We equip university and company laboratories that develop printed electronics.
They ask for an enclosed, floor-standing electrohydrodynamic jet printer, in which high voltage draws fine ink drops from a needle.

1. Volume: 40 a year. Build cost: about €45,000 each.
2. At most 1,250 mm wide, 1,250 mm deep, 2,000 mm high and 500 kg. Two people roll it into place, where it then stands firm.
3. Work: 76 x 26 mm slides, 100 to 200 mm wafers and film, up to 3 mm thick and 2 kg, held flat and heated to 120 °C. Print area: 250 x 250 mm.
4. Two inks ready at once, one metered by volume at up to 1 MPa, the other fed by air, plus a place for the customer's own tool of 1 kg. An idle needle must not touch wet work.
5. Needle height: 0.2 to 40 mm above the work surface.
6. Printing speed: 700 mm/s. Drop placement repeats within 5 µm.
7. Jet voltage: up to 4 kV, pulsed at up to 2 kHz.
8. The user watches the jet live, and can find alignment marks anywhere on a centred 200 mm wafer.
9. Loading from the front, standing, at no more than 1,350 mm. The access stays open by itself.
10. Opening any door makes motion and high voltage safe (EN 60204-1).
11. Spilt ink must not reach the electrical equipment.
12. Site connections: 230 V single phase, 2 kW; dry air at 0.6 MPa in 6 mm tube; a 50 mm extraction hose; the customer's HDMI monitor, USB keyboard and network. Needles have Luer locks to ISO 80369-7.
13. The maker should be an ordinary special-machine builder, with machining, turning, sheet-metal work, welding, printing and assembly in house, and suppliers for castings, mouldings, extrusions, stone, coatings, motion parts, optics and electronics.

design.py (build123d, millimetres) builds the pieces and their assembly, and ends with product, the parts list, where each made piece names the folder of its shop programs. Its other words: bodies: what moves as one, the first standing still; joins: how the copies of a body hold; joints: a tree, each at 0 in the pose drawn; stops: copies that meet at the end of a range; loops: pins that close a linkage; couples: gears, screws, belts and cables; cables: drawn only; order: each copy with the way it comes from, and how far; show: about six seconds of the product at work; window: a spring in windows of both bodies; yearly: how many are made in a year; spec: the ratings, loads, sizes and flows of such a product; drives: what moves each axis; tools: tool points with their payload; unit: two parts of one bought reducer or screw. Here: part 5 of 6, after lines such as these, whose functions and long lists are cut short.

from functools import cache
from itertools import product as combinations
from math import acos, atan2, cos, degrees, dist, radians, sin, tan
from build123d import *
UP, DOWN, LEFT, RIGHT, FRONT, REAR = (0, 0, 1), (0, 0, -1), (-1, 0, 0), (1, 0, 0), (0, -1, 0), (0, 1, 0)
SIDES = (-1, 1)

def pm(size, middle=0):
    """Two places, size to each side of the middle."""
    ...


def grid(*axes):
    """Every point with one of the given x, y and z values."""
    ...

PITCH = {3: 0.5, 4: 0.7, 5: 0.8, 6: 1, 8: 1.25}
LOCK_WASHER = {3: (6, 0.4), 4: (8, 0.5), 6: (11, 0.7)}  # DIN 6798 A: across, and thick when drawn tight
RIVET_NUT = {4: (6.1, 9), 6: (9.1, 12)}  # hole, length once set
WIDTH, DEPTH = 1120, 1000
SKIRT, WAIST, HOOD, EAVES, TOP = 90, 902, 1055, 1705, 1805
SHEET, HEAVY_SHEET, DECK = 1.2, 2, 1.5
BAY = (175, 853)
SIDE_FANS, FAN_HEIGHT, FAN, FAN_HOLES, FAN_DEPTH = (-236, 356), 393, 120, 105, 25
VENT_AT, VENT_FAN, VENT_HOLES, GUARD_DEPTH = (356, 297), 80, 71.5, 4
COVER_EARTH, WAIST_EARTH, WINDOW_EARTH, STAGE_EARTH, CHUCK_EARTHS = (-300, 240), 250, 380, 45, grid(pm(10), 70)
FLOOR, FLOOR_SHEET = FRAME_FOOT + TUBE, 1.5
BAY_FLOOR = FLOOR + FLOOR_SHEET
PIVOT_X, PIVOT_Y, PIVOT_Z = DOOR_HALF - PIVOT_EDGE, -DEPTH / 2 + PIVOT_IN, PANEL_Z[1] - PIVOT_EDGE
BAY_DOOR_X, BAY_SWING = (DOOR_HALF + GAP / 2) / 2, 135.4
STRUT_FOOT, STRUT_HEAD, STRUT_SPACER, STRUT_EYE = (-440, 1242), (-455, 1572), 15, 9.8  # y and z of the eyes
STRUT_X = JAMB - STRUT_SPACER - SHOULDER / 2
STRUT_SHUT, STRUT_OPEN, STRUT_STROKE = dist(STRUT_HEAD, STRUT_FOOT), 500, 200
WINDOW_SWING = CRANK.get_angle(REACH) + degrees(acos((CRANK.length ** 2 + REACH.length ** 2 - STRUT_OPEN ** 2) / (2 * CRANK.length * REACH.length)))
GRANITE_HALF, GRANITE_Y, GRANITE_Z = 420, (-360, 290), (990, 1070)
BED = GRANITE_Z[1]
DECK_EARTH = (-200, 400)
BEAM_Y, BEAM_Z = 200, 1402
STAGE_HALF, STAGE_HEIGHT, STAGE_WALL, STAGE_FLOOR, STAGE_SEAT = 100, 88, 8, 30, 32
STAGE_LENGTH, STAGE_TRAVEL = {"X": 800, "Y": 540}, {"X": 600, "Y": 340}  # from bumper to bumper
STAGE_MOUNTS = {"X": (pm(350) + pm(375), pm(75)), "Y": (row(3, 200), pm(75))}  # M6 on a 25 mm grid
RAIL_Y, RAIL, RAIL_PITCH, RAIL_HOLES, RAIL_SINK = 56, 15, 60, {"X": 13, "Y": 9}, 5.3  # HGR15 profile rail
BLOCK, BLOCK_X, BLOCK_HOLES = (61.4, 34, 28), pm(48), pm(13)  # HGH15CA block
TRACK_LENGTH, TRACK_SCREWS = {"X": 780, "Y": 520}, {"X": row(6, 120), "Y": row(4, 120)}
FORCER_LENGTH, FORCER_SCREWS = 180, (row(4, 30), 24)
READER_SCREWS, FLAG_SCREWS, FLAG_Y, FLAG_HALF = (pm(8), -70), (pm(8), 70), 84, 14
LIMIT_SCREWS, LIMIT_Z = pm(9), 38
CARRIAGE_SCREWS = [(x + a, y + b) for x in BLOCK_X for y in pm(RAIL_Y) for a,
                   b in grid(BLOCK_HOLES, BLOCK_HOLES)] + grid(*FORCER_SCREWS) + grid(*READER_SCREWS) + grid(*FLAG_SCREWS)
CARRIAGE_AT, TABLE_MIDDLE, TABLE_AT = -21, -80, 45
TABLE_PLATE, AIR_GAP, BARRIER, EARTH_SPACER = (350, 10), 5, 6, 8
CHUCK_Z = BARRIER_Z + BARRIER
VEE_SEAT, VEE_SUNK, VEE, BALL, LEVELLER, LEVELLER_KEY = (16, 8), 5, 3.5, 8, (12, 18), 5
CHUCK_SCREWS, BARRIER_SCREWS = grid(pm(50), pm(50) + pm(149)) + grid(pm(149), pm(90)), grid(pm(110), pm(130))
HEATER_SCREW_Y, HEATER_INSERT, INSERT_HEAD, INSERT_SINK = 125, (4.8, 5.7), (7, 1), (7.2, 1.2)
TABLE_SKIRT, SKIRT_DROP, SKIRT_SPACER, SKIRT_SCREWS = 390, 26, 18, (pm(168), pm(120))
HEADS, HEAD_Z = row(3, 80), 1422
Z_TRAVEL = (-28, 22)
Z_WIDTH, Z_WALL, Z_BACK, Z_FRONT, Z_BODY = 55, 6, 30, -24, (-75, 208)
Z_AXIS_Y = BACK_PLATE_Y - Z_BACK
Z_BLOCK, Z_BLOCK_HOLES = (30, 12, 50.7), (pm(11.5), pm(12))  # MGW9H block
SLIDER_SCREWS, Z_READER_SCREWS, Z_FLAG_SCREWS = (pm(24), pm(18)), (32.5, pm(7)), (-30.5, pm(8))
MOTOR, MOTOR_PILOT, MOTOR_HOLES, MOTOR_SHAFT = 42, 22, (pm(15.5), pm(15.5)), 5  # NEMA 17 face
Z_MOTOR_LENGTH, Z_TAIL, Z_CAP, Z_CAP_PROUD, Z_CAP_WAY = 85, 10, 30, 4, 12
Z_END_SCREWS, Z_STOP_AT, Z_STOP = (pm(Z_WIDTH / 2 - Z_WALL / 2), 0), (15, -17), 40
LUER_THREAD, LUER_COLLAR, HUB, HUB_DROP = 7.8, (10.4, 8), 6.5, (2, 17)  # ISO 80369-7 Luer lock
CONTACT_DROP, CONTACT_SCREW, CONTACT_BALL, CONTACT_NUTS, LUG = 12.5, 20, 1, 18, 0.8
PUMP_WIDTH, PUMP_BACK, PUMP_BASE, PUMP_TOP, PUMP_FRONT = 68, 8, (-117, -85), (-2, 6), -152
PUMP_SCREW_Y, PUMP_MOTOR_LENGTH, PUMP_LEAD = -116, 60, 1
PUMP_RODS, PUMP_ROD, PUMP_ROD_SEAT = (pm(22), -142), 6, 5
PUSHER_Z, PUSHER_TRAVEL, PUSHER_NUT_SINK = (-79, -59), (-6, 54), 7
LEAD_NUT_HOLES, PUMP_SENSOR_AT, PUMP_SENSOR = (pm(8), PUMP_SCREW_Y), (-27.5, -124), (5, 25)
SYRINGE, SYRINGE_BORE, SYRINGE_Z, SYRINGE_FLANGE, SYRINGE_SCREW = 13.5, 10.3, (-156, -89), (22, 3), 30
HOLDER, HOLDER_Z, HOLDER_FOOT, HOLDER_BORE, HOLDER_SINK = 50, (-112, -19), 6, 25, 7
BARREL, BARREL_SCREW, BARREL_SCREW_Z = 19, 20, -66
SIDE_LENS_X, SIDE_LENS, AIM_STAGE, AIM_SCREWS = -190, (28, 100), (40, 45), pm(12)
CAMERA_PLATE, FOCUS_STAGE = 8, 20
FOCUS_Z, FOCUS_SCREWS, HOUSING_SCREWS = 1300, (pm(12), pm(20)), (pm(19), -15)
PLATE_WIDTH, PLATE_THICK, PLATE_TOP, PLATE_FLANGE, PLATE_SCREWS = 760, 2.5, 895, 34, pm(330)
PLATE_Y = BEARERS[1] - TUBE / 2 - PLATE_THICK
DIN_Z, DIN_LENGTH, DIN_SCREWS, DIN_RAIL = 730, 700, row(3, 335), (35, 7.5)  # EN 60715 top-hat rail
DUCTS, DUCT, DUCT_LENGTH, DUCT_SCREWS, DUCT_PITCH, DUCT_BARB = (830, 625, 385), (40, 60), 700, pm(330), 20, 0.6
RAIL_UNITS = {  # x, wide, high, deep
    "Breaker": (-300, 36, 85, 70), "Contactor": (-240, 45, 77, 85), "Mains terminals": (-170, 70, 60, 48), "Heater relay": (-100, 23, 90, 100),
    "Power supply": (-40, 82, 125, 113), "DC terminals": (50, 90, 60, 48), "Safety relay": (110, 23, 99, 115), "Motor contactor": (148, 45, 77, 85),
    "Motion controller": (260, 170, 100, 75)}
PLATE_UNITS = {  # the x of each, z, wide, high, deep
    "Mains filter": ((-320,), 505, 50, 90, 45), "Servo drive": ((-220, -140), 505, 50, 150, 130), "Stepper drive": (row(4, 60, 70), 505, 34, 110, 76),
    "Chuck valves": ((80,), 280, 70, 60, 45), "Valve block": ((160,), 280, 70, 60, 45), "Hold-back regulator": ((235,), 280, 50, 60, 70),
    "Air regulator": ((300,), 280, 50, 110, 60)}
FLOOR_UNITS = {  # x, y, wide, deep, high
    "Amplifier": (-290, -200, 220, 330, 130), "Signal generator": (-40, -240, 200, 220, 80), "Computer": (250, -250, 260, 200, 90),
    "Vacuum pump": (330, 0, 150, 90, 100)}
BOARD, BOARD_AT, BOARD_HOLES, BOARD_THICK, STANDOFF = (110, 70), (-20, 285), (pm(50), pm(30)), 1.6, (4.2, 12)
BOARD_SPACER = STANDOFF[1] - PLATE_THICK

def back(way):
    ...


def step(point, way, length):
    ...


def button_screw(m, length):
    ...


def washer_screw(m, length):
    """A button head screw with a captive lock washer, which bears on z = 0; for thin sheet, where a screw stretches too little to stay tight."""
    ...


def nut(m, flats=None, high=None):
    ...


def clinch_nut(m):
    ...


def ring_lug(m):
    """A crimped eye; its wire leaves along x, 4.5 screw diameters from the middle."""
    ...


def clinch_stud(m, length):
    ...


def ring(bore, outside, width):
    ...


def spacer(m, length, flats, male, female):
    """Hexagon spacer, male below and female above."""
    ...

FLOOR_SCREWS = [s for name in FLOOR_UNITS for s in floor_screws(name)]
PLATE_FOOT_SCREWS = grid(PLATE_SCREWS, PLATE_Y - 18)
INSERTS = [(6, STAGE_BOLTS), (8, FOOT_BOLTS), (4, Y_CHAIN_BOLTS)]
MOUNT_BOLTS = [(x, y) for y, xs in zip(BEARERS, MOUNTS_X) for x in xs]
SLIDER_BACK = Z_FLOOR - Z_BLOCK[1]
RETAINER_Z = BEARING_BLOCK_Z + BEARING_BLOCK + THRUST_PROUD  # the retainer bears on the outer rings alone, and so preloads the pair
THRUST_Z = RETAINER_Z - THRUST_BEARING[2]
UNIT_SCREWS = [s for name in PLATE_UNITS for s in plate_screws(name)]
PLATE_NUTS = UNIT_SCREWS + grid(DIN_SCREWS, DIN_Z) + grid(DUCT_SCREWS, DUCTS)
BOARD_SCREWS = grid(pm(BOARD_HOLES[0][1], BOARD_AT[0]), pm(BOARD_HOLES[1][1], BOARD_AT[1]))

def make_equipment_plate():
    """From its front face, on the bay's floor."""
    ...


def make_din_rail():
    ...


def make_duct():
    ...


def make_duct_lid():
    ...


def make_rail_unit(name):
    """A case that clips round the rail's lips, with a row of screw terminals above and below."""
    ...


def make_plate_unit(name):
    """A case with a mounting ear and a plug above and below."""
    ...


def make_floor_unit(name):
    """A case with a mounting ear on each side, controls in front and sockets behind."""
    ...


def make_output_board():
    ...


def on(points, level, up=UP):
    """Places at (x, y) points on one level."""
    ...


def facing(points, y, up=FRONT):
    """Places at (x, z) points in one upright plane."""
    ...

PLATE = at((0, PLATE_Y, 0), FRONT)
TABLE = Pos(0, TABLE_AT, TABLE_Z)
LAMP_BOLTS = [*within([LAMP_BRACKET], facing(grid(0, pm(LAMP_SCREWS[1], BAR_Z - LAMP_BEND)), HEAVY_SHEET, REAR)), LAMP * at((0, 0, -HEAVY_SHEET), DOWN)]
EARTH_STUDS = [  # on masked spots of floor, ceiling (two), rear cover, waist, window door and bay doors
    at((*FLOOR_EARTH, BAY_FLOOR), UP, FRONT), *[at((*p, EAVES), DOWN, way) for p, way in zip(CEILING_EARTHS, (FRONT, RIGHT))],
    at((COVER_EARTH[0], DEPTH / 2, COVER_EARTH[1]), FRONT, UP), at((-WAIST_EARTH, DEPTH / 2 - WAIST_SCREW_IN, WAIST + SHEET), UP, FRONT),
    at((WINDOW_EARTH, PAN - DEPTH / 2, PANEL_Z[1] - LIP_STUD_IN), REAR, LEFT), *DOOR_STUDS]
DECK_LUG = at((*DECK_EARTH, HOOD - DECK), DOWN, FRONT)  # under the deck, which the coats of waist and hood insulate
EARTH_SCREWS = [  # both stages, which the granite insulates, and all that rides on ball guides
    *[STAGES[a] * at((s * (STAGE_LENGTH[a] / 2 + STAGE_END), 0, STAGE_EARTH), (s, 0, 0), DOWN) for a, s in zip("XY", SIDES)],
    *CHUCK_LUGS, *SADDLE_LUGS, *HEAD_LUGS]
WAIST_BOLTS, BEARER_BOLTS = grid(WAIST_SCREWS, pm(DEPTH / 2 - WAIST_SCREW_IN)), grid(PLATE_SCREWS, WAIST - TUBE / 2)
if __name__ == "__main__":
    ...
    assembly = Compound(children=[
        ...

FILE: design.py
        *[p * ring(4.3, *LOCK_WASHER[4]) for p in LAMP_BOLTS],  # Lock washer
        *[p * Pos(0, 0, LOCK_WASHER[4][1]) * button_screw(4, 10) for p in LAMP_BOLTS],  # Lamp screw
        # Electrical and air equipment
        Pos(0, PLATE_Y, BAY_FLOOR) * make_equipment_plate(),  # Equipment plate-1
        *[p * clinch_nut(6) for p in on(PLATE_FOOT_SCREWS, FLOOR, DOWN)],  # Plate nut
        *[p * washer_screw(6, 10) for p in on(PLATE_FOOT_SCREWS, BAY_FLOOR + PLATE_THICK)],  # Plate screw
        *[p * washer_screw(6, 12) for p in facing(BEARER_BOLTS, PLATE_Y)],  # Bearer screw
        *[PLATE * p * clinch_nut(4) for p in on(PLATE_NUTS, -PLATE_THICK, DOWN)],  # Equipment nut
        PLATE * Pos(0, DIN_Z, 0) * make_din_rail(),  # Mounting rail-1
        *[PLATE * Pos(0, z, 0) * make_duct() for z in DUCTS],  # Duct
        *[PLATE * Pos(0, z, DUCT[1]) * make_duct_lid() for z in DUCTS],  # Duct lid
        *[PLATE * p * washer_screw(4, 8) for p in on(grid(DIN_SCREWS, DIN_Z), 1) + on(grid(DUCT_SCREWS, DUCTS) + UNIT_SCREWS, 2)],  # Equipment screw
        PLATE * Pos(RAIL_UNITS["Breaker"][0], DIN_Z, 0) * make_rail_unit("Breaker"),  # Breaker-1
        PLATE * Pos(RAIL_UNITS["Contactor"][0], DIN_Z, 0) * make_rail_unit("Contactor"),  # Contactor-1
        PLATE * Pos(RAIL_UNITS["Mains terminals"][0], DIN_Z, 0) * make_rail_unit("Mains terminals"),  # Mains terminals-1
        PLATE * Pos(RAIL_UNITS["Heater relay"][0], DIN_Z, 0) * make_rail_unit("Heater relay"),  # Heater relay-1
        PLATE * Pos(RAIL_UNITS["Power supply"][0], DIN_Z, 0) * make_rail_unit("Power supply"),  # Power supply-1
        PLATE * Pos(RAIL_UNITS["DC terminals"][0], DIN_Z, 0) * make_rail_unit("DC terminals"),  # DC terminals-1
        PLATE * Pos(RAIL_UNITS["Safety relay"][0], DIN_Z, 0) * make_rail_unit("Safety relay"),  # Safety relay-1
        PLATE * Pos(RAIL_UNITS["Motor contactor"][0], DIN_Z, 0) * make_rail_unit("Motor contactor"),  # Motor contactor-1
        PLATE * Pos(RAIL_UNITS["Motion controller"][0], DIN_Z, 0) * make_rail_unit("Motion controller"),  # Motion controller-1
        *[PLATE * p * make_plate_unit("Mains filter") for p in on(grid(*PLATE_UNITS["Mains filter"][:2]), 0)],  # Mains filter
        *[PLATE * p * make_plate_unit("Servo drive") for p in on(grid(*PLATE_UNITS["Servo drive"][:2]), 0)],  # Servo drive
        *[PLATE * p * make_plate_unit("Stepper drive") for p in on(grid(*PLATE_UNITS["Stepper drive"][:2]), 0)],  # Stepper drive
        *[PLATE * p * make_plate_unit("Chuck valves") for p in on(grid(*PLATE_UNITS["Chuck valves"][:2]), 0)],  # Chuck valves
        *[PLATE * p * make_plate_unit("Valve block") for p in on(grid(*PLATE_UNITS["Valve block"][:2]), 0)],  # Valve block
        *[PLATE * p * make_plate_unit("Hold-back regulator") for p in on(grid(*PLATE_UNITS["Hold-back regulator"][:2]), 0)],  # Hold-back regulator
        *[PLATE * p * make_plate_unit("Air regulator") for p in on(grid(*PLATE_UNITS["Air regulator"][:2]), 0)],  # Air regulator
        PLATE * Pos(*BOARD_AT, BOARD_SPACER) * make_output_board(),  # Output board-1
        *[PLATE * p * ring(3, *STANDOFF) for p in on(BOARD_SCREWS, -PLATE_THICK)],  # Board spacer
        *[PLATE * p * button_screw(3, 8) for p in on(BOARD_SCREWS, BOARD_SPACER + BOARD_THICK)],  # Board screw
        Pos(*FLOOR_UNITS["Amplifier"][:2], BAY_FLOOR) * make_floor_unit("Amplifier"),  # Amplifier-1
        Pos(*FLOOR_UNITS["Signal generator"][:2], BAY_FLOOR) * make_floor_unit("Signal generator"),  # Signal generator-1
        Pos(*FLOOR_UNITS["Computer"][:2], BAY_FLOOR) * make_floor_unit("Computer"),  # Computer-1
        Pos(*FLOOR_UNITS["Vacuum pump"][:2], BAY_FLOOR) * make_floor_unit("Vacuum pump"),  # Vacuum pump-1
        *[p * clinch_nut(4) for p in on(FLOOR_SCREWS, FLOOR, DOWN)],  # Floor nut
        *[p * washer_screw(4, 6) for p in on(FLOOR_SCREWS, BAY_FLOOR + 2)],  # Floor screw
        *[p * Pos(0, 0, -SHEET if k else -FLOOR_SHEET) * clinch_stud(4, 8) for k, p in enumerate(EARTH_STUDS)],  # Earth stud
        *[p * ring_lug(4) for p in [*EARTH_STUDS, *EARTH_SCREWS, DECK_LUG]],  # Earth lug
        *[p * Pos(0, 0, LUG) * nut(4) for p in [*EARTH_STUDS, DECK_LUG]],  # Earth nut
        *[TABLE * p * spacer(4, EARTH_SPACER, 7, 6, 6) for p in on(CHUCK_EARTHS, CHUCK_Z, DOWN)],  # Earth spacer
        *[p * Pos(0, 0, LUG) * button_screw(4, 6) for p in EARTH_SCREWS],  # Earth screw
        Pos(*DECK_EARTH, HOOD) * washer_screw(4, 8),  # Deck earth screw-1
    ])


# The product

WHITE, BLUE = "#ecebe8 paint", "#00a8f0 paint"
SILVER, GREY, BLACK = "aluminium", "#5c5c5e anodised aluminium", "black anodised aluminium"
STEEL, SHEET_STEEL, ALUMINIUM, STAINLESS = "mild steel S235", "steel DC01", "aluminium 6061-T6", "stainless steel 304"


def made(material, finish, *names):
    return {name: {"folder": name.lower().replace(" ", "_"), "material": material, "finish": finish} for name in names}


def standard(sizes, finish="stainless steel"):
    return {name: {"bought": size, "finish": finish} for size, names in sizes.items() for name in names.split(", ")}


def bought(what, finish, material, grams=None, threads=None):
    return {"bought": what, "finish": finish, "material": material, **({"grams": grams} if grams else {}), **({"threads": threads} if threads else {})}


def threads(points, way, d, depth, male=False, pitch=None):
    return [{"male": male, "d": d, "pitch": pitch or PITCH[d], "from": p, "to": step(p, way, depth)} for p in points]


ORIGIN = [(0, 0, 0)]


def panel_thread(d, length, pitch=1):
    return threads(ORIGIN, DOWN, d, length, True, pitch)


def washer_screws(sizes):
    return {name: bought(f"button head socket screw M{m}x{length} with captive serrated lock washer DIN 6798 A", "stainless steel", "stainless steel",
                         threads=panel_thread(m, length - LOCK_WASHER[m][1], PITCH[m])) for (m, length), names in sizes.items() for name in names.split(", ")}


def ring_nut(d, pitch, finish="black plastic", material="PA6"):
    return bought(f"ring nut M{d}x{pitch}", finish, material, threads=threads(ORIGIN, UP, d, 4, pitch=pitch))


def hex_spacer(m, length, male, female):
    return bought(f"hexagon spacer M{m}x{length}, male and female", "zinc steel", "steel",
                  threads=panel_thread(m, male, PITCH[m]) + threads([(0, 0, length)], DOWN, m, female))


def luer_thread(z, male=False):
    return threads([(0, 0, z - HUB_DROP[0] * male)], DOWN, LUER_THREAD, LUER_COLLAR[1] - HUB_DROP[0] * male, male, 2.5)


CASTER_UNIT, GAS_SPRING = "levelling caster GD-80F, 250 kg", "gas spring 18/8, 150 N, stroke 200, 500 long, with eyes"
Z_MOTOR_UNIT = "stepper motor NEMA 17, 24 V 1.7 A, 0.45 N m, with 24 V power-off brake"
PUMP_MOTOR_UNIT = "stepper motor NEMA 17 with encoder, lead screw Tr8x1 and nut, 24 V 1.5 A, 0.4 N m"
BALL_SCREW_UNIT, THRUST_UNIT = "ground ball screw 0801 C3 with flanged nut", "angular contact ball bearing pair 706 DF, 6x17x12"
SYRINGE_UNIT, PORT_THREAD = "gas-tight glass syringe 5 ml, Luer lock, 1.4 MPa", panel_thread(22, 12)
MOTOR_THREADS, C_MOUNT = threads(grid(*MOTOR_HOLES, 0), UP, 3, 5), threads(ORIGIN, UP, 25.4, 4, True, 0.794)
WELD_STUDS = {length: bought(f"weld stud ISO 13918 PT M4x{length}", "copper", "steel", threads=threads([(0, 0, 0.8)], UP, 4, length - 0.8, True))
              for length in (6, 12)}
RIVET_NUTS = {m: bought(f"blind rivet nut M{m}, knurled, flush head", "zinc steel", "steel", threads=threads([(0, 0, -length)], UP, m, 1.5 * m)) for m,
              (_, length) in RIVET_NUT.items()}
LINEAR_MOTOR = {axis: f"ironless linear motor, 3 phases, 90 N 2.5 A, 300 N peak, with U-channel track {length} long" for axis, length in TRACK_LENGTH.items()}
SHOULDER_SCREW = bought("shoulder screw ISO 7379 8x10 M6", "stainless steel", "stainless steel", threads=panel_thread(6, 11))

PIECES = {
    **made(STEEL, WHITE, "Frame leg", "Frame side rail", "Frame bottom rail", "Frame top rail", "Front bearer", "Rear bearer", "Caster plate", "Spigot"),
    **made(STEEL, BLUE, "Handle spacer"),
    **made(SHEET_STEEL, WHITE, "Floor", "Left bay side", "Right bay side", "Bay sill", "Bay lintel", "Rear cover", "Waist front", "Waist rear", "Waist side",
           "Control strip",
           "Left post", "Right post", "Rear post", "Hood sill", "Hood side sill", "Ceiling", "Roof", "Roof end", "Side panel", "Rear panel", "Panel stiffener"),
    **made(SHEET_STEEL, BLUE, "Bay door", "Window door", "Door rail", "Long pane strip", "Short pane strip"),
    **made(SHEET_STEEL, "black paint", "Table skirt", "Chain tray", "Lamp bracket"),
    **made(SHEET_STEEL, "blackened steel", "Limit flag"),
    **made("galvanised steel DX51D", "zinc steel", "Equipment plate"),
    **made(STAINLESS, "stainless steel", "Deck", "X cover", "Y cover", "Z flag", "Retainer"),
    **made(STAINLESS, "#70747a stainless steel", "Z strip"),
    **made("PC", "clear", "Pane"),
    **made("aluminium 6063-T6", GREY, "X beam", "Y base"),
    **made("aluminium 6063-T6", SILVER, "Handle"),
    **made(ALUMINIUM, SILVER, "Strut lug", "Strut foot", "Bridge post", "Bridge foot", "Bridge cap", "Carriage", "Chuck base", "Saddle", "Gusset", "Back plate",
           "Z body", "Z slider", "Bearing block",
           "Motor plate", "Z tail", "Z cap", "Head box", "Tool plate", "Holder foot"),
    **made(ALUMINIUM, GREY, "Stage end", "Side camera arm", "Camera wing"),
    **made(ALUMINIUM, BLACK, "Handle post", "Table plate", "Pump back", "Pump top", "Camera bar", "Top camera arm", "Lens clamp",
           "Camera plate", "Camera housing"),
    **made(ALUMINIUM, "#1c1e22 nickel", "Chuck"),
    **made("acetal (POM)", "black plastic", "Pivot bush", "Pusher", "Pump base"),
    **made("acetal (POM)", "#66625e plastic", "Holder"),
    **made("PPSU", "white plastic", "Nozzle seat", "Sleeve"),
    **made("epoxy glass laminate 180 C", "#a3a25c plastic", "Heat barrier"),
    **made("FR4", "green", "Output board"),
    **standard({
        "ISO4762 M3x8": "Z rail screw, Home sensor screw, Resistor screw", "ISO4762 M3x10": "Ball nut screw, Partition screw, Retainer screw",
        "ISO4762 M3x12": "Limit screw, Motor screw, Z read head screw, Lead nut screw, Sleeve screw",
        "ISO4762 M3x16": "Tail screw, Pump frame screw, Seat screw", "ISO4762 M3x25": "Slider screw", "ISO4762 M3x40": "Z cap screw",
        "ISO4762 M4x10": "Junction screw, Stay screw",
        "ISO4762 M4x12": "Carriage screw, Tool plate screw, Holder foot screw, Catch screw, Aiming screw",
        "ISO4762 M4x16": "Chuck screw, Z body screw, Head box screw, Pump screw, Focus screw", "ISO4762 M4x20": "Rail screw, End screw, Clamp screw",
        "ISO4762 M4x25": "Switch screw, Track screw, Holder screw, Hold-down screw", "ISO4762 M4x30": "Pinch screw", "ISO4762 M4x40": "Fan screw",
        "ISO4762 M4x50": "Housing screw", "ISO4762 M5x16": "Table screw, Saddle screw, Gusset screw, Arm screw", "ISO4762 M5x20": "Back plate screw, Bar screw",
        "ISO4762 M6x16": "Strut foot screw", "ISO4762 M6x20": "Stage screw, Mount screw",
        "ISO4762 M6x80": "Handle screw", "ISO4762 M8x16": "Caster screw", "ISO4762 M8x25": "Post screw, Granite screw", "ISO4762 M8x30": "Foot screw",
        "ISO7380 M3x8": "Pull screw, Sensor target, Board screw", "ISO7380 M4x6": "Earth screw",
        "ISO7380 M4x10": "Chain screw, Lamp screw", "ISO7380 M4x12": "Barrier screw", "ISO7380 M4x16": "Exhaust screw",
        "ISO2338 3x8": "Z rail dowel, Tail dowel", "ISO2338 6x30": "Stage dowel",
        "ISO2338 4x10": "Block dowel, Wing dowel, Saddle dowel, Z body dowel, Bearing dowel, Slider dowel, Tool dowel",
        "ISO4026 M3x6": "Heater screw", "ISO4026 M4x12": "Lens screw", "ISO4017 M4x40": "Stop screw", "ISO7089 M8": "Caster washer",
        "ISO4032 M3": "Pull nut, Contact nut", "ISO4032 M4": "Pane nut, Strip nut, Stop nut, Earth nut, Stay nut, Lug nut, Panel nut",
        "ISO4035 M5x0.5": "Sensor nut"}),
    **standard({
        "CLINCH M4": "Cover nut, Roof nut, Light nut, Floor nut, Post nut, Flag nut, Tray nut, Equipment nut",
        "CLINCH M6": "Pivot nut, Strut nut, Hood nut, Plate nut",
        "STUD M4x8": "Earth stud, Stay stud", "STUD M4x10": "Panel stud", "STUD M4x18": "Lug stud", "STANDOFF M3x12": "Board spacer"}, "zinc steel"),
    **washer_screws({
        (3, 6): "Z strip screw", (3, 8): "Z flag screw", (4, 6): "Cover screw, Roof screw, Light screw, Panel screw, Floor screw",
        (4, 8): "Stage cover screw, Skirt screw, Equipment screw, Deck earth screw", (4, 10): "Tray screw",
        (6, 10): "Hood screw, Plate screw", (6, 12): "Waist screw, Bearer screw"}),
    **standard({"BEARING 685": "Tail bearing outer, Tail bearing inner"}, "steel"),
    "Pivot screw": SHOULDER_SCREW, "Strut screw": SHOULDER_SCREW, "Pane stud": WELD_STUDS[12], "Strip stud": WELD_STUDS[6],
    "Frame nut": RIVET_NUTS[6], "Small frame nut": RIVET_NUTS[4],
    "Pivot shim": bought("shim ring DIN 988 8x14x0.5", "steel", "steel"), "Switch spacer": bought("spacer sleeve 4.5x8x5", "aluminium", "aluminium"),
    "Lock washer": bought("serrated lock washer DIN 6798 A M4", "stainless steel", "stainless steel"),
    "Panel washer": bought("wide washer ISO 7093 M4", "stainless steel", "stainless steel"),
    "Lock nut": bought("bearing lock nut M6x0.75 with its own locking screw", "blackened steel", "steel", threads=threads(ORIGIN, UP, 6, 6, pitch=0.75)),
    "Stay eye": bought("crimped eye of a 2 mm wire-rope stay, 350 long", "zinc steel", "steel"),
    **{name: bought(f"knurled thumb screw DIN 464 M{m}x{length}", finish, material, threads=panel_thread(m, length, PITCH[m])) for name, m, length, finish, material in (
        ("Thumb screw", 3, 10, "stainless steel", "stainless steel"),
        ("Syringe screw", 4, SYRINGE_SCREW, "black plastic", "PA6"), ("Barrel screw", 4, BARREL_SCREW, "white plastic", "PA6"))},
    "Clip screw": bought("flat knurled thumb screw DIN 653 M3x6", "stainless steel", "stainless steel", threads=panel_thread(3, 6, PITCH[3])),
    "Contact screw": bought("spring contact M3x20 with plunger, 2 N", "gold", "brass", threads=threads([(0, 0, CONTACT_BALL)], UP, 3, CONTACT_SCREW, True)),
    "Earth spacer": hex_spacer(4, EARTH_SPACER, 6, 6), "Skirt spacer": hex_spacer(4, SKIRT_SPACER, 8, 10),
    "Caster": bought(CASTER_UNIT, "#e6e0cf paint", "aluminium", 900), "Caster wheel": bought(CASTER_UNIT, "#a89c84 plastic", "PA6", 110),
    "Caster dial": bought(CASTER_UNIT, "#b0301e plastic", "PA6", 40), "Caster foot": bought(CASTER_UNIT, "#c9c4b2 plastic", "PA6", 120),
    "Isolator": bought("rotary main switch, 2 poles, 230 V 20 A", "red plastic", "PA6", 120, panel_thread(22, 20)), "Isolator nut": ring_nut(22, 1),
    "Button nut": ring_nut(22, 1),
    "Mains inlet": bought("keyed panel plug M20, L N PE, 230 V 16 A", "black plastic", "PA6", threads=panel_thread(20, 12, 1.5)),
    "Mains inlet nut": ring_nut(20, 1.5),
    "Air inlet": bought("bulkhead push-in fitting for 6 mm tube", "nickel", "brass", threads=panel_thread(14, 12)),
    "Air inlet nut": ring_nut(14, 1, "nickel", "brass"),
    "Video port": bought("HDMI panel feed-through, 22 mm", "black plastic", "PA6", threads=PORT_THREAD),
    "USB port": bought("USB 3 panel feed-through, 22 mm", "black plastic", "PA6", threads=PORT_THREAD),
    "Network port": bought("RJ45 panel feed-through, 22 mm", "black plastic", "PA6", threads=PORT_THREAD), "Port nut": ring_nut(22, 1),
    "Bay fan": bought("fan 120x120x25, 24 V 4 W", "black plastic", "PBT", 160),
    "Fan filter": bought("filter grille for 120 mm fan", "#2a3138 plastic", "ABS", 70, threads(grid(pm(FAN_HOLES / 2), pm(FAN_HOLES / 2), 0), UP, 4, 10)),
    "Exhaust fan": bought("fan 80x80x25, 24 V 3 W", "black plastic", "PBT", 85, threads(grid(pm(VENT_HOLES / 2), pm(VENT_HOLES / 2), 0), UP, 4, FAN_DEPTH)),
    "Exhaust guard": bought("finger guard for 80 mm fan", "black plastic", "ABS"), "Bay guard": bought("finger guard for 120 mm fan", "black plastic", "ABS"),
    "Pull": bought("recessed pull 103x58", "#2b2d30 plastic", "ABS"), "Door catch": bought("magnetic catch, 20 N", "white plastic", "ABS", 25),
    "Handle cap": bought("end cap 25 mm with M6 stud", "black plastic", "PA6", threads=panel_thread(6, 10)),
    "Door strap": bought("nylon webbing pull strap 20 wide, with cinch loop for a 25 mm bar", "black plastic", "PA6"),
    "Gas spring rod": bought(GAS_SPRING, "chrome", "steel", 115), "Gas spring tube": bought(GAS_SPRING, "black paint", "steel", 145),
    "Door seal": bought("self-adhesive closed-cell EPDM lip seal, V profile 9 wide", "black foam", "foam"),
    "Deck seal": bought("self-adhesive closed-cell EPDM foam strip 15x8", "black foam", "foam"),
    "Door switch": bought("coded magnetic safety switch, 2 channels, 24 V", "red plastic", "PBT", 40),
    "Door magnet": bought("coded actuator magnet, self-adhesive", "red plastic", "PBT", 20),
    "Stop button": bought("emergency stop button 22 mm, 2 NC, 24 V", "#e02a30 plastic", "PC", 60, panel_thread(22, 20)),
    "Joystick": bought("four-way joystick switch 22 mm, 24 V", "black plastic", "PA6", 80, panel_thread(22, 20)),
    "Button": bought("lit push button 22 mm, 24 V", "#12b872 plastic", "PC", 30, panel_thread(22, 20)),
    "Instrument": bought("temperature controller 96x96, 24 V 5 W, Pt100 input", "black plastic", "PC", 280),
    "Instrument clamp": bought("panel mounting clip 92x92", "black plastic", "PA6"),
    "Deck grommet": bought("membrane grommet for a 50 mm hole, 20 cables of 2.5 to 4 mm", "black rubber", "rubber"), "Grommet": bought("rubber grommet 16 mm", "black rubber", "rubber"),
    "Cable bush": bought("rubber cable bush 7 mm", "black rubber", "rubber"),
    "Chamber light": bought("LED light bar 24 V 10 W", "white plastic", "aluminium", 250),
    "Levelling mount": bought("bonded elastomer levelling mount with hollow stem, captive, 150 kg", "zinc steel", "steel", 1100),
    "Granite": bought("granite surface plate 840x650x80, grade 00, with threaded inserts", "#26282b stone", "granite", 118000,
                      [t for m, points in INSERTS for t in threads([(x, y, 0) for x, y in points], DOWN, m, 3 * m)]
                      + threads([(x, y, GRANITE_Z[0] - BED) for x, y in MOUNT_BOLTS], UP, 8, 24)),
    "X rail": bought("linear guide rail HGR15 x 780", "steel", "steel", 1130), "Y rail": bought("linear guide rail HGR15 x 520", "steel", "steel", 755),
    "Guide block": bought("linear guide block HGH15CA, preloaded", "steel", "steel", 180, threads(grid(BLOCK_HOLES, BLOCK_HOLES, BLOCK[2]), DOWN, 4, 5)),
    "X magnet track": bought(LINEAR_MOTOR["X"], "nickel", "steel", 4630), "Y magnet track": bought(LINEAR_MOTOR["Y"], "nickel", "steel", 3090),
    **{f"{axis} forcer": bought(motor, "black plastic", "epoxy", 480, threads(grid(*FORCER_SCREWS, BLOCK[2]), DOWN, 4, 7)) for axis,
       motor in LINEAR_MOTOR.items()},
    "X scale": bought("self-adhesive steel scale, 20 um pitch, 640 long", "gold", "steel"),
    "Y scale": bought("self-adhesive steel scale, 20 um pitch, 380 long", "gold", "steel"),
    "Z scale": bought("self-adhesive steel scale, 20 um pitch, 75 long", "gold", "steel"),
    "Read head": bought("optical encoder read head, 0.1 um, 5 V", "black plastic", "aluminium", 25, threads(grid(*READER_SCREWS, 0), DOWN, 4, 7)),
    "Z read head": bought("miniature optical encoder read head, 1 um, 5 V", "black plastic", "aluminium", 8,
                          threads(grid(Z_READER_SCREWS[0], Z_FRONT - 1, Z_READER_SCREWS[1]), REAR, 3, 6)),
    "Limit sensor": bought("slotted optical sensor, 24 V", "black plastic", "PBT", 6, threads(grid(LIMIT_SCREWS, 0, 0), FRONT, 3, 8)),
    "Home sensor": bought("slotted optical sensor, side mount, 24 V", "black plastic", "PBT", 6),
    "Bumper": bought("urethane bumper 12x15 with M5 stud", "#b08a2a plastic", "TPU", 5, panel_thread(5, 8, PITCH[5])),
    "Chain end": bought("end bracket with strain relief for cable chain 66x20 R38", "black plastic", "PA6"),
    "Leveller": bought("ball-tipped adjusting screw M12x1x22, hardened", "stainless steel", "stainless steel",
                       threads=threads([(0, 0, LEVELLER[1])], DOWN, LEVELLER[0], LEVELLER[1] - 2, True, 1)),
    "Vee seat": bought("kinematic vee seat 16x8, hardened and ground", "stainless steel", "stainless steel"),
    "Hold-down spring": bought("stack of 8 disc springs DIN 2093 B8 in series, free 4.4, 80 N as fitted", "stainless steel", "stainless steel"),
    "Chuck seal": bought("O-ring 8x1.5 FKM", "black rubber", "rubber FKM"),
    "Heater": bought("cartridge heater 6x270, 230 V 250 W", "stainless steel", "stainless steel", 40),
    "Heater insert": bought("headed press-in insert M3x5.7, knurled, for thermosets", "brass", "brass",
                            threads=threads([(0, 0, INSERT_HEAD[1])], DOWN, 3, HEATER_INSERT[1])),
    "Temperature sensor": bought("Pt100 probe 6x150", "stainless steel", "stainless steel", 20),
    "Thermal cut-out": bought("thermal cut-out probe 6x60, 140 C, 230 V 10 A", "stainless steel", "stainless steel", 10),
    "Vacuum fitting": bought("push-in swivel elbow M5 for 4 mm PTFE tube, FKM seals, 150 C", "nickel", "brass", threads=panel_thread(5, 4, PITCH[5])),
    "Earth lug": bought("crimp ring terminal M4, 2.5 mm2", "tin", "copper"), "Contact lug": bought("crimp ring terminal M3, 0.5 mm2", "tin", "copper"),
    "Earth clip": bought("sprung specimen stage clip, 53 long", "stainless steel", "stainless steel"),
    "Junction box": bought("M8 distribution box, 10 ports, 24 V", "black plastic", "PBT", 220),
    "Z rail": bought("linear guide rail MGWR9 x 110", "steel", "steel", 100),
    "Z guide block": bought("linear guide block MGW9H", "steel", "steel", 57, threads(grid(*Z_BLOCK_HOLES[::-1], Z_BLOCK[1]), DOWN, 3, 3.2)),
    "Ball screw": bought(BALL_SCREW_UNIT, "steel", "steel", 55, threads([(0, 0, RETAINER_Z)], UP, 6, 6, True, 0.75)),
    "Ball nut": bought(BALL_SCREW_UNIT, "steel", "steel", 22),
    "Thrust bearing outer": bought(THRUST_UNIT, "steel", "steel", 8), "Thrust bearing inner": bought(THRUST_UNIT, "steel", "steel", 5),
    "Coupling": bought("clamp disc coupling 19x22, bores 5", "aluminium", "aluminium", 14),
    "Z motor": bought(Z_MOTOR_UNIT, "black paint", "steel", 450, MOTOR_THREADS), "Z rotor": bought(Z_MOTOR_UNIT, "steel", "steel", 90),
    "Pump motor": bought(PUMP_MOTOR_UNIT, "#20242a paint", "steel", 370, MOTOR_THREADS), "Lead screw": bought(PUMP_MOTOR_UNIT, "stainless steel", "steel", 120),
    "Lead nut": bought(PUMP_MOTOR_UNIT, "brass", "brass", 13),
    "Pump rod": bought("hardened ground shaft 6 h6 x 93", "chrome", "steel"),
    "Pump sensor": bought("inductive sensor M5x0.5, range 1.5, 24 V", "stainless steel", "stainless steel", 5, threads(ORIGIN, UP, *PUMP_SENSOR, True, 0.5)),
    "Series resistor": bought("potted high-voltage resistor 2 MOhm, 10 kV", "black plastic", "epoxy", 35),
    "Syringe": bought(SYRINGE_UNIT, "clear", "glass", threads=luer_thread(SYRINGE_Z[0])), "Plunger": bought(SYRINGE_UNIT, "white plastic", "PTFE"),
    "Short needle": bought("steel Luer-lock needle, bore 0.12, short", "stainless steel", "stainless steel", threads=luer_thread(SYRINGE_Z[0], True)),
    "Long needle": bought("steel Luer-lock needle, bore 0.2, 2 inch", "stainless steel", "stainless steel", threads=luer_thread(HOLDER_Z[0], True)),
    "Ink barrel": bought("dispensing barrel 10 cc, Luer lock", "clear", "PP", threads=luer_thread(HOLDER_Z[0])),
    "Air adapter": bought("barrel air adapter 10 cc for 4 mm tube", "grey plastic", "acetal"),
    "Side lens": bought("tube lens with right-angle prism head, C-mount, focuses from 120 to 220", "black paint", "aluminium", 130, C_MOUNT),
    "Aiming stage": bought("XYZ dovetail stage 40x40, 10 of travel, with locks", BLACK, "aluminium", 190,
                           threads(grid(0, AIM_SCREWS, 0), UP, 4, 10) + threads(grid(0, AIM_SCREWS, AIM_STAGE[1]), DOWN, 4, 10)),
    "Top lens": bought("8x tube lens, C-mount, working distance 12", "aluminium", "aluminium", 90, C_MOUNT),
    "Camera": bought("USB camera 29x29, C-mount, 5 V 3 W", "black paint", "aluminium", 70, threads(ORIGIN, UP, 25.4, 6, pitch=0.794)),
    "Focus stage": bought("dovetail focus stage 50x60 with lock", BLACK, "aluminium", 170,
                          threads(grid(FOCUS_SCREWS[0], 0, FOCUS_SCREWS[1]), FRONT, 4, 9) + threads(grid(HOUSING_SCREWS[0], -FOCUS_STAGE, HOUSING_SCREWS[1]),
                              REAR, 4, 9)),
    "Spot lamp": bought("LED spot lamp, 60 degree beam, 24 V 3 W", "aluminium", "aluminium", 40, threads(ORIGIN, UP, 4, 8)),
    "Mounting rail": bought("top-hat rail 35x7.5 x 700", "zinc steel", "steel"),
    "Duct": bought("slotted wiring duct 40x60 x 700", "grey plastic", "PVC"), "Duct lid": bought("wiring duct lid 40 x 700", "grey plastic", "PVC"),
    "Breaker": bought("circuit breaker, 2 poles, C10, 230 V, rail clip", "white plastic", "PA6", 230),
    "Contactor": bought("contactor 230 V 12 A, coil 24 V, rail clip", "grey plastic", "PA6", 480),
    "Mains terminals": bought("terminal block L, N, PE, 230 V 24 A, rail clip", "grey plastic", "PA6", 120),
    "DC terminals": bought("fused terminal block 24 V 20 A, rail clip", "blue plastic", "PA6", 150),
    "Heater relay": bought("solid-state relay 230 V 10 A with heat sink, rail clip", "black plastic", "PA6", 250),
    "Power supply": bought("power supply 230 V to 24 V 20 A, rail clip", "aluminium", "aluminium", 1400),
    "Safety relay": bought("configurable safety relay, 4 two-channel inputs, 4 outputs with off-delay, 24 V, rail clip", "yellow plastic", "PA6", 200),
    "Motor contactor": bought("safety contactor 24 V DC 20 A, 2 poles in series, mirror contact, coil 24 V, rail clip", "grey plastic", "PA6", 480),
    "Motion controller": bought("motion controller, 6 axes, position trigger, 24 V 10 W, rail clip", "dark grey plastic", "PC", 700),
    "Mains filter": bought("mains filter 230 V 10 A", "nickel", "steel", 350),
    "Servo drive": bought("servo drive 230 V, 3 A, 9 A peak, 24 V logic supply, safe torque off", "dark grey plastic", "PC", 1000),
    "Stepper drive": bought("closed-loop stepper drive 24 V 2.2 A with logic supply, 5 V encoder input and brake output", "black paint", "aluminium", 230),
    "Valve block": bought("valve block, ink pressure and hold-back vacuum, 24 V 4 W", "aluminium", "aluminium", 350),
    "Air regulator": bought("filter and electronic regulator 0 to 200 kPa with gauge, 24 V 3 W", "grey paint", "aluminium", 450),
    "Hold-back regulator": bought("electronic vacuum regulator 0 to 5 kPa with ejector and ink trap, 24 V 3 W", "grey paint", "aluminium", 300),
    "Chuck valves": bought("manifold of three 3/2 vacuum valves, 24 V 3 W", "aluminium", "aluminium", 300),
    "Amplifier": bought("high-voltage amplifier, 2 outputs, 5 kV 3 kHz, with bleeder and interlock input, 230 V 200 W", "light grey paint", "steel", 7000),
    "Signal generator": bought("signal generator with USB control, 230 V 30 W", "light grey paint", "steel", 2200),
    "Computer": bought("fanless industrial computer 24 V 45 W", "dark grey paint", "aluminium", 3500),
    "Vacuum pump": bought("diaphragm vacuum pump on rubber feet, 24 V 20 W", "black paint", "aluminium", 1200),
}
PIECES["Z tail"]["threads"] = threads([(*Z_STOP_AT, 0)], DOWN, 4, Z_TAIL)


def n(name, count=1, k=0):
    """The names of the k-th set of count copies."""
    return [f"{name}-{k * count + i + 1}" for i in range(count)]


def each(k, **counts):
    """The k-th set of several pieces."""
    return [copy for name, count in counts.items() for copy in n(name.replace("_", " "), count, k)]


def joined(how, firsts, seconds):
    """Pairs two lists; the shorter one's copies each take an equal share of the longer."""
    count = max(len(firsts), len(seconds))
    return [[firsts[i * len(firsts) // count], seconds[i * len(seconds) // count], how] for i in range(count)]


def put(copies, way=UP, travel=60, **more):
    return {"put": copies if isinstance(copies, list) else [copies], "from": way, "travel": travel, **more}


def lay(copies, *path):
    return {"put": copies if isinstance(copies, list) else [copies], "path": path}


def group(name, first, *steps):
    return {"group": name, "steps": [{"put": first if isinstance(first, list) else [first]}, *steps]}


def carriage_parts(k):
    return each(k, Carriage=1, Guide_block=4, Read_head=1, Limit_flag=1, Flag_nut=2, Carriage_screw=len(CARRIAGE_SCREWS), Block_dowel=2, Wing_dowel=2)


def earthing(k):
    return [f"Earth {part}-{k}" for part in ("stud", "lug", "nut")]


def bonding(*numbers):
    """Lugs under screws of their own, and those screws."""
    return [f"Earth lug-{len(EARTH_STUDS) + k}" for k in numbers], [f"Earth screw-{k}" for k in numbers]

TOOLS = [
    n("Motor screw", 4, 3) + each(
        0, Cable_bush=2, Series_resistor=1, Resistor_screw=2, Contact_screw=1, Contact_lug=1, Contact_nut=2, Pump_back=1, Pump_top=1, Pump_base=1,
        Pump_frame_screw=6, Pump_screw=4, Pump_rod=2, Pump_motor=1, Pump_sensor=1, Sensor_nut=1, Nozzle_seat=1, Seat_screw=2, Syringe=1, Syringe_screw=1,
        Short_needle=1),
    each(1, Cable_bush=2, Series_resistor=1, Resistor_screw=2, Contact_screw=1, Contact_lug=1, Contact_nut=2) + each(
        0, Holder_foot=1, Holder_foot_screw=4, Holder=1, Holder_screw=2, Sleeve=1, Sleeve_screw=2, Ink_barrel=1, Barrel_screw=1, Air_adapter=1, Long_needle=1),
    []]
HOLD_DOWN_SPRINGS, HOLD_DOWN_SCREWS = n("Hold-down spring", 3), n("Hold-down screw", 3)
BODIES = {
    "cabinet": n("Frame leg"),
    "table": carriage_parts(1) + n("Chain screw", 2, 3) + ["Y forcer-1", "Chain end-4", "Thermal cut-out-1"] + sum(bonding(3, 4), []) + each(
        0, Table_plate=1, Table_screw=4, Vee_seat=3, Leveller=3, Skirt_spacer=4, Table_skirt=1, Skirt_screw=4, Heat_barrier=1, Barrier_screw=4,
        Chuck_base=1, Chuck=1, Chuck_seal=3, Chuck_screw=len(CHUCK_SCREWS), Heater=2, Temperature_sensor=1, Heater_insert=4, Heater_screw=4, Vacuum_fitting=3,
        Earth_spacer=2, Earth_clip=1, Clip_screw=1) + HOLD_DOWN_SPRINGS + HOLD_DOWN_SCREWS,
    "carriage": carriage_parts(0) + n("Chain screw", 2, 1) + n("Cable bush", 7)[4:] + ["X forcer-1", "Chain end-2"] + sum(bonding(5, 6, 7, 8), []) + each(
        0, Saddle_dowel=2, Z_body_dowel=6, Z_rail_dowel=6, Bearing_dowel=6, Tail_dowel=6, Aiming_stage=1, Aiming_screw=2,
        Saddle=1, Saddle_screw=4, Gusset=2, Gusset_screw=4, Back_plate=1, Back_plate_screw=6, Junction_box=1, Junction_screw=2, Z_body=3,
        Z_body_screw=12, Z_rail=3, Z_rail_screw=12, Bearing_block=3, Partition_screw=12, Thrust_bearing_outer=3, Retainer=3, Retainer_screw=6,
        Motor_plate=3, Z_motor=3, Motor_screw=12, Z_tail=3, Tail_bearing_outer=3, Tail_screw=6, Stop_screw=3, Stop_nut=3, Z_cap=3, Z_cap_screw=6,
        Z_strip=3, Z_strip_screw=6, Z_scale=3, Home_sensor=3, Home_sensor_screw=6, Camera_bar=1, Bar_screw=2, Side_camera_arm=1, Top_camera_arm=1,
        Arm_screw=8, Camera_wing=1, Lens_clamp=1, Clamp_screw=2, Pinch_screw=1, Side_lens=1, Top_lens=1, Camera=2, Camera_plate=1, Focus_stage=1,
        Focus_screw=4, Camera_housing=1, Housing_screw=2, Lens_screw=1, Lamp_bracket=1, Spot_lamp=1, Lock_washer=3, Lamp_screw=3),
    **{f"head {k + 1}": tool + sum(bonding(9 + k), []) + each(
        k, Z_guide_block=1, Z_slider=1, Slider_screw=4, Ball_nut=1, Ball_nut_screw=4, Z_read_head=1, Z_read_head_screw=2, Z_flag=1, Z_flag_screw=2,
        Head_box=1, Head_box_screw=4, Slider_dowel=2, Tool_plate=1, Tool_plate_screw=4, Tool_dowel=2) for k, tool in enumerate(TOOLS)},
    **{f"screw {k + 1}": each(k, Ball_screw=1, Thrust_bearing_inner=1, Tail_bearing_inner=1, Lock_nut=1, Coupling=1, Z_rotor=1) for k in range(3)},
    "pusher": each(0, Pusher=1, Thumb_screw=1, Sensor_target=1, Lead_nut=1, Lead_nut_screw=2, Plunger=1),
    "lead screw": n("Lead screw"),
    "window": n("Pivot bush", 2, 2) + n("Strut screw", 2, 1) + earthing(6) + each(
        0, Window_door=1, Door_rail=1, Handle_spacer=2, Pane=1, Long_pane_strip=2, Short_pane_strip=2, Pane_stud=10, Pane_nut=10, Handle=1, Door_strap=1, Handle_post=2, Handle_cap=2,
        Handle_screw=2, Strut_lug=2, Lug_stud=6, Lug_nut=6, Door_magnet=1),
    **{f"{side} door": earthing(7 + k) + [f"Door magnet-{2 + k}"] + each(k, Bay_door=1, Pull=1, Pull_screw=4, Pull_nut=4, Pivot_bush=2, Stay_stud=1, Stay_eye=1, Stay_nut=1)
       for k, side in enumerate(("left", "right"))},
    **{f"{side} {part}": n(f"Gas spring {part}", 1, k) for k, side in enumerate(("left", "right")) for part in ("rod", "tube")},
}

LEGS, HOOD_POSTS, BAY_SIDES = n("Frame leg", 4), ["Left post-1", "Rear post-1", "Right post-1", "Rear post-2"], ["Left bay side-1", "Right bay side-1"]
JOINS = [
    # MIG fillets on the frame; stitch welds, ground flush, on the skins
    *joined("weld", n("Frame side rail", 2), LEGS), *joined("weld", n("Frame side rail", 2, 1), LEGS),
    *[[f"Frame {rail} rail-{k % 2 + 1}", leg, "weld"] for rail in ("bottom", "top") for k, leg in enumerate(LEGS)],
    *[[f"{bearer} bearer-1", rail, "weld"] for bearer in ("Front", "Rear") for rail in n("Frame side rail", 2, 1)],
    *joined("weld", n("Caster plate", 4), n("Frame side rail", 2)), *joined("weld", n("Caster plate", 4), n("Frame bottom rail", 2) * 2),
    *joined("weld", n("Floor"), n("Frame bottom rail", 2) + n("Frame side rail", 2)), *joined("weld", BAY_SIDES, LEGS),
    *[[rail, side, "weld"] for rail in n("Bay sill", 2) + n("Bay lintel", 2) for side in BAY_SIDES],
    *[[end, side, "weld"] for end in ("Waist front-1", "Waist rear-1") for side in n("Waist side", 2)],
    *joined("weld", n("Hood side sill", 2), HOOD_POSTS), *joined("weld", n("Hood sill", 2) * 2, HOOD_POSTS), *joined("weld", n("Ceiling"), HOOD_POSTS),
    *joined("weld", n("Roof"), n("Roof end", 2) + n("Spigot")),
    *joined("weld", n("Door rail"), n("Window door") + n("Handle spacer", 2)), *joined("weld", n("Rear panel"), n("Panel stiffener", 2)),
    # Capacitor-discharge studs
    *joined("weld", n("Window door"), n("Pane stud", 10)), *joined("weld", n("Waist front"), n("Strip stud", 4)),
    # Rivet nuts
    *joined("crimp", n("Frame nut", 14), n("Frame top rail", 2) * 3 + n("Front bearer") * 2 + n("Rear bearer") * 6),
    *joined("crimp", n("Small frame nut", 10), n("Frame top rail")),
    # Self-clinching nuts, studs and standoffs: the sheet flows into their grooves
    *joined("press", n("Earth stud", 8), ["Floor-1", "Ceiling-1", "Ceiling-1", "Rear cover-1", "Waist rear-1", "Window door-1", *n("Bay door", 2)]),
    *joined("press", n("Stay stud", 2), n("Bay door", 2)), *joined("press", n("Lug stud", 6), n("Window door")),
    *joined("press", n("Post nut", 6), [*n("Rear post", 2), "Right post-1"]), *joined("press", n("Panel stud", 8), n("Side panel", 2)),
    *joined("press", n("Flag nut", 4), n("Limit flag", 2)), *joined("press", n("Tray nut", 2), n("Chain tray")),
    *joined("press", n("Equipment nut", len(PLATE_NUTS)) + n("Board spacer", 4), n("Equipment plate")),
    *joined("press", n("Cover nut", 6), BAY_SIDES), *joined("press", n("Floor nut", 8) + n("Plate nut", 2), n("Floor")),
    *joined("press", n("Roof nut", 6), n("Roof")),
    *joined("press", n("Pivot nut", 6), ["Bay sill-1", "Bay lintel-1"] * 2 + HOOD_POSTS[::2]), *joined("press", n("Strut nut", 4), HOOD_POSTS[::2]),
    *joined("press", n("Light nut", 2), n("Ceiling")),
    *joined("press", n("Hood nut", 8), ["Waist front-1", "Waist rear-1"] * 2 + ["Waist side-1"] * 2 + ["Waist side-2"] * 2),
    # Knurled inserts
    *joined("press", n("Heater insert", 4), n("Heat barrier")),
    # Bushes and bearings; the rubber grommets are squeezed in and hold by their lips
    *joined("press", n("Pivot bush", 6), n("Bay door", 2) + n("Window door")),
    *joined("press", n("Cable bush", 11), ["Head box-1"] * 2 + ["Head box-2"] * 2 + n("Z cap", 3) + n("Stage end", 4)),
    *joined("press", n("Deck grommet", 3), n("Deck")), *joined("press", n("Grommet", 2), ["Ceiling-1", "Rear panel-1"]),
    *joined("press", n("Thrust bearing inner", 3), n("Ball screw", 3)), *joined("press", n("Tail bearing inner", 3), n("Ball screw", 3)),
    # Dowels. The two of each stage leave only their 0.02 of play, which is taken out against a granite square before the screws are tightened
    *joined("press", n("Stage dowel", 6), ["Granite-1"] * 4 + n("Bridge post", 2)), *joined("press", n("Saddle dowel", 2), n("Saddle")),
    *[pair for name in ("Block dowel", "Wing dowel") for pair in joined("press", n(name, 4), n("Carriage", 2))],
    *[pair for name, piece in (("Z body", "Z body"), ("Z rail", "Z body"), ("Bearing", "Z body"), ("Tail", "Z body"), ("Slider", "Z slider"), ("Tool", "Head box"))
      for pair in joined("press", n(f"{name} dowel", 6), n(piece, 3))],
    ["Short needle-1", "Syringe-1", "press"], ["Long needle-1", "Ink barrel-1", "press"], ["Air adapter-1", "Ink barrel-1", "press"],
    # Self-adhesive parts, clamps and clips
    *joined("glue", ["X scale-1", "Y scale-1", *n("Z scale", 3), "Door seal-1", "Deck seal-1", *n("Door magnet", 3)],
            ["X beam-1", "Y base-1", *n("Z body", 3), "Hood sill-1", "Granite-1", "Window door-1", *n("Bay door", 2)]),
    *joined("glue", n("Vee seat", 3), n("Table plate")),
    *joined("clamp", n("Coupling", 3), n("Ball screw", 3)), *joined("clamp", n("Coupling", 3), n("Z rotor", 3)), ["Lens clamp-1", "Side lens-1", "clamp"],
    ["Instrument clamp-1", "Instrument-1", "clamp"],
    ["Door strap-1", "Handle-1", "press"],  # its cinched loop grips the bar
    *joined("clamp", [f"{name}-1" for name in RAIL_UNITS], n("Mounting rail")), *joined("snap", n("Duct lid", 3), n("Duct", 3)),
]

X_RANGE = tuple(x - CARRIAGE_AT for x in pm(STAGE_TRAVEL["X"] / 2))
Y_RANGE = tuple(y - TABLE_AT for y in pm(STAGE_TRAVEL["Y"] / 2, TABLE_MIDDLE))
JOINTS = [
    {"name": "Y", "type": "slide", "on": "cabinet", "moves": "table", "at": (0, TABLE_AT, BED + STAGE_SEAT + RAIL), "axis": REAR, "range": Y_RANGE},
    {"name": "X", "type": "slide", "on": "cabinet", "moves": "carriage", "at": (CARRIAGE_AT, BEAM_Y, BEAM_Z + STAGE_SEAT + RAIL), "axis": RIGHT,
     "range": X_RANGE},
    *[{"name": f"Z{k + 1}", "type": "slide", "on": "carriage", "moves": f"head {k + 1}", "at": (CARRIAGE_AT + x, Z_AXIS_Y + SLIDER_BACK, HEAD_Z), "axis": UP,
       "range": Z_TRAVEL} for k, x in enumerate(HEADS)],
    *[{"name": f"Z{k + 1} screw", "type": "hinge", "on": "carriage", "moves": f"screw {k + 1}", "at": (CARRIAGE_AT + x, Z_AXIS_Y, HEAD_Z + THRUST_Z),
       "axis": UP} for k, x in enumerate(HEADS)],
    {"name": "plunger", "type": "slide", "on": "head 1", "moves": "pusher", "at": (CARRIAGE_AT + HEADS[0], Z_AXIS_Y + PUMP_RODS[1], HEAD_Z + PUSHER_Z[0]),
     "axis": UP, "range": PUSHER_TRAVEL},
    {"name": "pump screw", "type": "hinge", "on": "head 1", "moves": "lead screw",
     "at": (CARRIAGE_AT + HEADS[0], Z_AXIS_Y + PUMP_SCREW_Y, HEAD_Z + PUMP_TOP[1]), "axis": UP},
    {"name": "window", "type": "hinge", "on": "cabinet", "moves": "window", "at": (0, PIVOT_Y, PIVOT_Z), "axis": LEFT, "range": (0, WINDOW_SWING),
     "holds_by": ["Gas spring tube-1", "Gas spring rod-1"]},
    # A magnet holds each bay door shut. Its wire stay is taut at 110 degrees; the range runs on to where door and jamb would meet
    *[joint for s, side in zip(SIDES, ("left", "right")) for joint in (
        {"name": f"{side} door", "type": "hinge", "on": "cabinet", "moves": f"{side} door", "at": (s * PIVOT_X, PIVOT_Y, sum(BAY) / 2), "axis": (0, 0, s),
         "range": (0, BAY_SWING), "holds_by": "hand"},
        {"name": f"{side} strut", "type": "hinge", "on": "cabinet", "moves": f"{side} rod", "at": (s * STRUT_X, *STRUT_FOOT), "axis": RIGHT},
        {"name": f"{side} stroke", "type": "slide", "on": f"{side} rod", "moves": f"{side} tube", "at": (s * STRUT_X, *STRUT_FOOT),
         "axis": (0, (STRUT_HEAD[0] - STRUT_FOOT[0]) / STRUT_SHUT, (STRUT_HEAD[1] - STRUT_FOOT[1]) / STRUT_SHUT),
         "range": (STRUT_OPEN - STRUT_STROKE - STRUT_SHUT, STRUT_OPEN - STRUT_SHUT)})],
]
STOPS = [{"joint": joint, "at": end, "between": pair} for joint, end, pair in (
    ("X", X_RANGE[0], ["Carriage-1", "Bumper-1"]), ("X", X_RANGE[1], ["Carriage-1", "Bumper-3"]), ("Y", Y_RANGE[0], ["Carriage-2", "Bumper-5"]),
    ("Y", Y_RANGE[1], ["Carriage-2", "Bumper-7"]),
    *[(f"Z{k}", end, [f"Z slider-{k}", f"{piece}-{k}"]) for k in (1, 2, 3) for end, piece in zip(Z_TRAVEL, ("Stop screw", "Bearing block"))],
    ("plunger", PUSHER_TRAVEL[0], ["Pusher-1", "Pump base-1"]), ("plunger", PUSHER_TRAVEL[1], ["Pusher-1", "Motor screw-13"]),
    ("window", 0, ["Window door-1", "Door seal-1"]), ("window", WINDOW_SWING, ["Gas spring tube-1", "Gas spring rod-1"]),
    ("left door", 0, ["Bay door-1", "Door catch-1"]), ("right door", 0, ["Bay door-2", "Door catch-2"]),
    ("left door", BAY_SWING, ["Bay door-1", BAY_SIDES[0]]), ("right door", BAY_SWING, ["Bay door-2", BAY_SIDES[1]]))]


def bond_steps(way, *numbers):
    return [put(copies, way, 30) for copies in bonding(*numbers)]


def stage_steps(axis, k, base, along, across):
    """One stage: its base is fitted out on the bench and bolted down before the carriage goes on."""
    def share(name, x, y):
        return n(name, x + y)[x:] if k else n(name, x)
    rail_screws, track_screws = share("Rail screw", *[2 * RAIL_HOLES[a] for a in "XY"]), share("Track screw", *[len(TRACK_SCREWS[a]) for a in "XY"])
    stage_screws, limits, ends = share("Stage screw", *[len(grid(*STAGE_MOUNTS[a])) for a in "XY"]), n("Limit sensor", 2, k), []
    for end, way in enumerate((back(along), along)):
        ends += [group(f"{axis} end {end + 1}", n("Stage end", 1, 2 * k + end), put(n("Bumper", 2, 2 * k + end), back(way)),
                       put(f"Cable bush-{8 + 2 * k + end}", way), *bond_steps(way, 1 + k) * (end == k)),
                 put(f"@{axis} end {end + 1}", way, 200), put(n("End screw", 4, 2 * k + end), way)]
    return [
        group(f"{axis} stage", base, put(n(f"{axis} rail", 2), UP, 100), put([f"{axis} magnet track-1", f"{axis} forcer-1"], UP, 100),
              put(rail_screws + track_screws, UP, 100),
              lay(f"{axis} scale-1", step((0, 0, 0), across, 5), (0, 0, 80)), put(limits, UP, 100), put(n("Limit screw", 4, k), across)),
        put(f"@{axis} stage", UP, 300), put(stage_screws, UP, 120), put(n("Guide block", 2, 2 * k), back(along), 700),
        put(n("Guide block", 2, 2 * k + 1), along, 700),
        group(f"{axis} carriage", n("Carriage", 1, k), group(f"{axis} flag", n("Limit flag", 1, k), put(n("Flag nut", 2, k), DOWN)), put(f"@{axis} flag", DOWN),
              put(n("Read head", 1, k) + n("Block dowel", 2, k), DOWN), put(n("Wing dowel", 2, k)), put(n("Carriage screw", 24, k)[20:])),
        put(f"@{axis} carriage", UP, 100), put(n("Carriage screw", 24, k)[:20]), *ends, put(f"{axis} cover-1"), put(n("Stage cover screw", 4, k))]


def slide_steps(k):
    """One Z slide, built on the bench and screwed to the back plate."""
    def of(name, count=1):
        return n(name, count, k)
    return [
        group(f"Z{k + 1}", of("Z body"), put(of("Z rail dowel", 2) + of("Z body dowel", 2) + of("Bearing dowel", 2), REAR), put(of("Tail dowel", 2), DOWN),
              put(of("Z rail"), FRONT, 70), put(of("Z rail screw", 4), FRONT, 70), put(of("Z guide block"), DOWN, 120),
              group(f"Z{k + 1} slider", of("Z slider"), put(of("Slider dowel", 2), FRONT)), put(f"@Z{k + 1} slider", FRONT, 70),
              put(of("Slider screw", 4), FRONT), put(of("Bearing block"), FRONT, 70), put(of("Partition screw", 4)[:2], REAR),
              group(f"Z{k + 1} spindle", of("Ball screw") + of("Ball nut"), put(of("Tail bearing outer") + of("Tail bearing inner"), DOWN)),
              put(f"@Z{k + 1} spindle", DOWN, 180),
              put(of("Ball nut screw", 4), DOWN, 80), put(of("Thrust bearing outer") + of("Thrust bearing inner"), UP, 190), put(of("Retainer"), UP, 190),
              put(of("Retainer screw", 2), UP, 190),
              put(of("Lock nut"), UP, 190), put(of("Coupling"), UP, 190),
              group(f"Z{k + 1} drive", of("Motor plate"), put(of("Z motor") + of("Z rotor")), put(of("Motor screw", 4), DOWN)),
              put(f"@Z{k + 1} drive", UP, 160), put(of("Partition screw", 4)[2:], REAR),
              group(f"Z{k + 1} stop", of("Stop screw"), put(of("Stop nut"))), group(f"Z{k + 1} tail", of("Z tail"), put(f"@Z{k + 1} stop", DOWN)),
              put(f"@Z{k + 1} tail", DOWN), put(of("Tail screw", 2), DOWN), put(of("Z strip"), FRONT), put(of("Z strip screw", 2), FRONT), put(of("Z cap")),
              put(of("Z cap screw", 2)),
              put(f"Cable bush-{5 + k}", REAR),
              put(of("Z scale"), RIGHT), put(of("Z read head"), RIGHT), put(of("Z read head screw", 2), FRONT), put(of("Z flag") + of("Home sensor"), LEFT),
              put(of("Z flag screw", 2) + of("Home sensor screw", 2), LEFT)),
        put(f"@Z{k + 1}", FRONT, 100), put(of("Z body screw", 4), REAR)]


def lip_studs(copies):
    """From inside a door's upper return."""
    return lay(copies, (0, -9, 0), (0, 0, -20), (0, 60, 0))


def earth_steps(k, way):
    return [put(copy, way, 30) for copy in earthing(k)[1:]]


def post_steps(post, nuts, nuts_way, way):
    return [group(post.lower(), post, put(nuts, nuts_way, 30)), put(f"@{post.lower()}", way)]


def side_panel_steps(k, s):
    """Its nuts are reached through the open back, or the window."""
    return [group(f"side panel {k + 1}", n("Side panel", 1, k),
                  *[lay(n("Panel stud", 2, 2 * k + end), (11 * s, 0, 0), (0, -20 * e, 0), (-60 * s, 0, 0)) for end, e in enumerate(SIDES)]),
            put(f"@side panel {k + 1}", (s, 0, 0)), *[lay(n(name, 4, k), (-120 * s, 0, 0), (0, DEPTH, 0)) for name in ("Panel washer", "Panel nut")]]


def bay_door_steps(k):
    return [group(f"bay door {k + 1}", n("Bay door", 1, k), lip_studs([f"Earth stud-{7 + k}", f"Stay stud-{k + 1}"]), *earth_steps(7 + k, REAR),
                  put(n("Stay eye", 1, k) + [f"Door magnet-{2 + k}"], REAR), put(n("Stay nut", 1, k), REAR),
                  put(n("Pull", 1, k), FRONT), put(n("Pull screw", 4, k), FRONT), put(n("Pull nut", 4, k), REAR),
                  put(n("Pivot bush", 1, 2 * k), DOWN), put(n("Pivot bush", 1, 2 * k + 1), UP)),
            put(n("Pivot shim", 1, k), UP, 20), put(f"@bay door {k + 1}", FRONT, 100),
            *[lay(n("Pivot screw", 1, 2 * k + end), (0, 0, -40 * s), (0, 100, 0), (0, 0, 750)) for end, s in enumerate(SIDES)],
            *[lay(copies, (0, 0, -30), (0, 100, 0), (0, 0, 200)) for copies in (n("Stay eye", 1, 2 + k), n("Stay screw", 1, k))]]
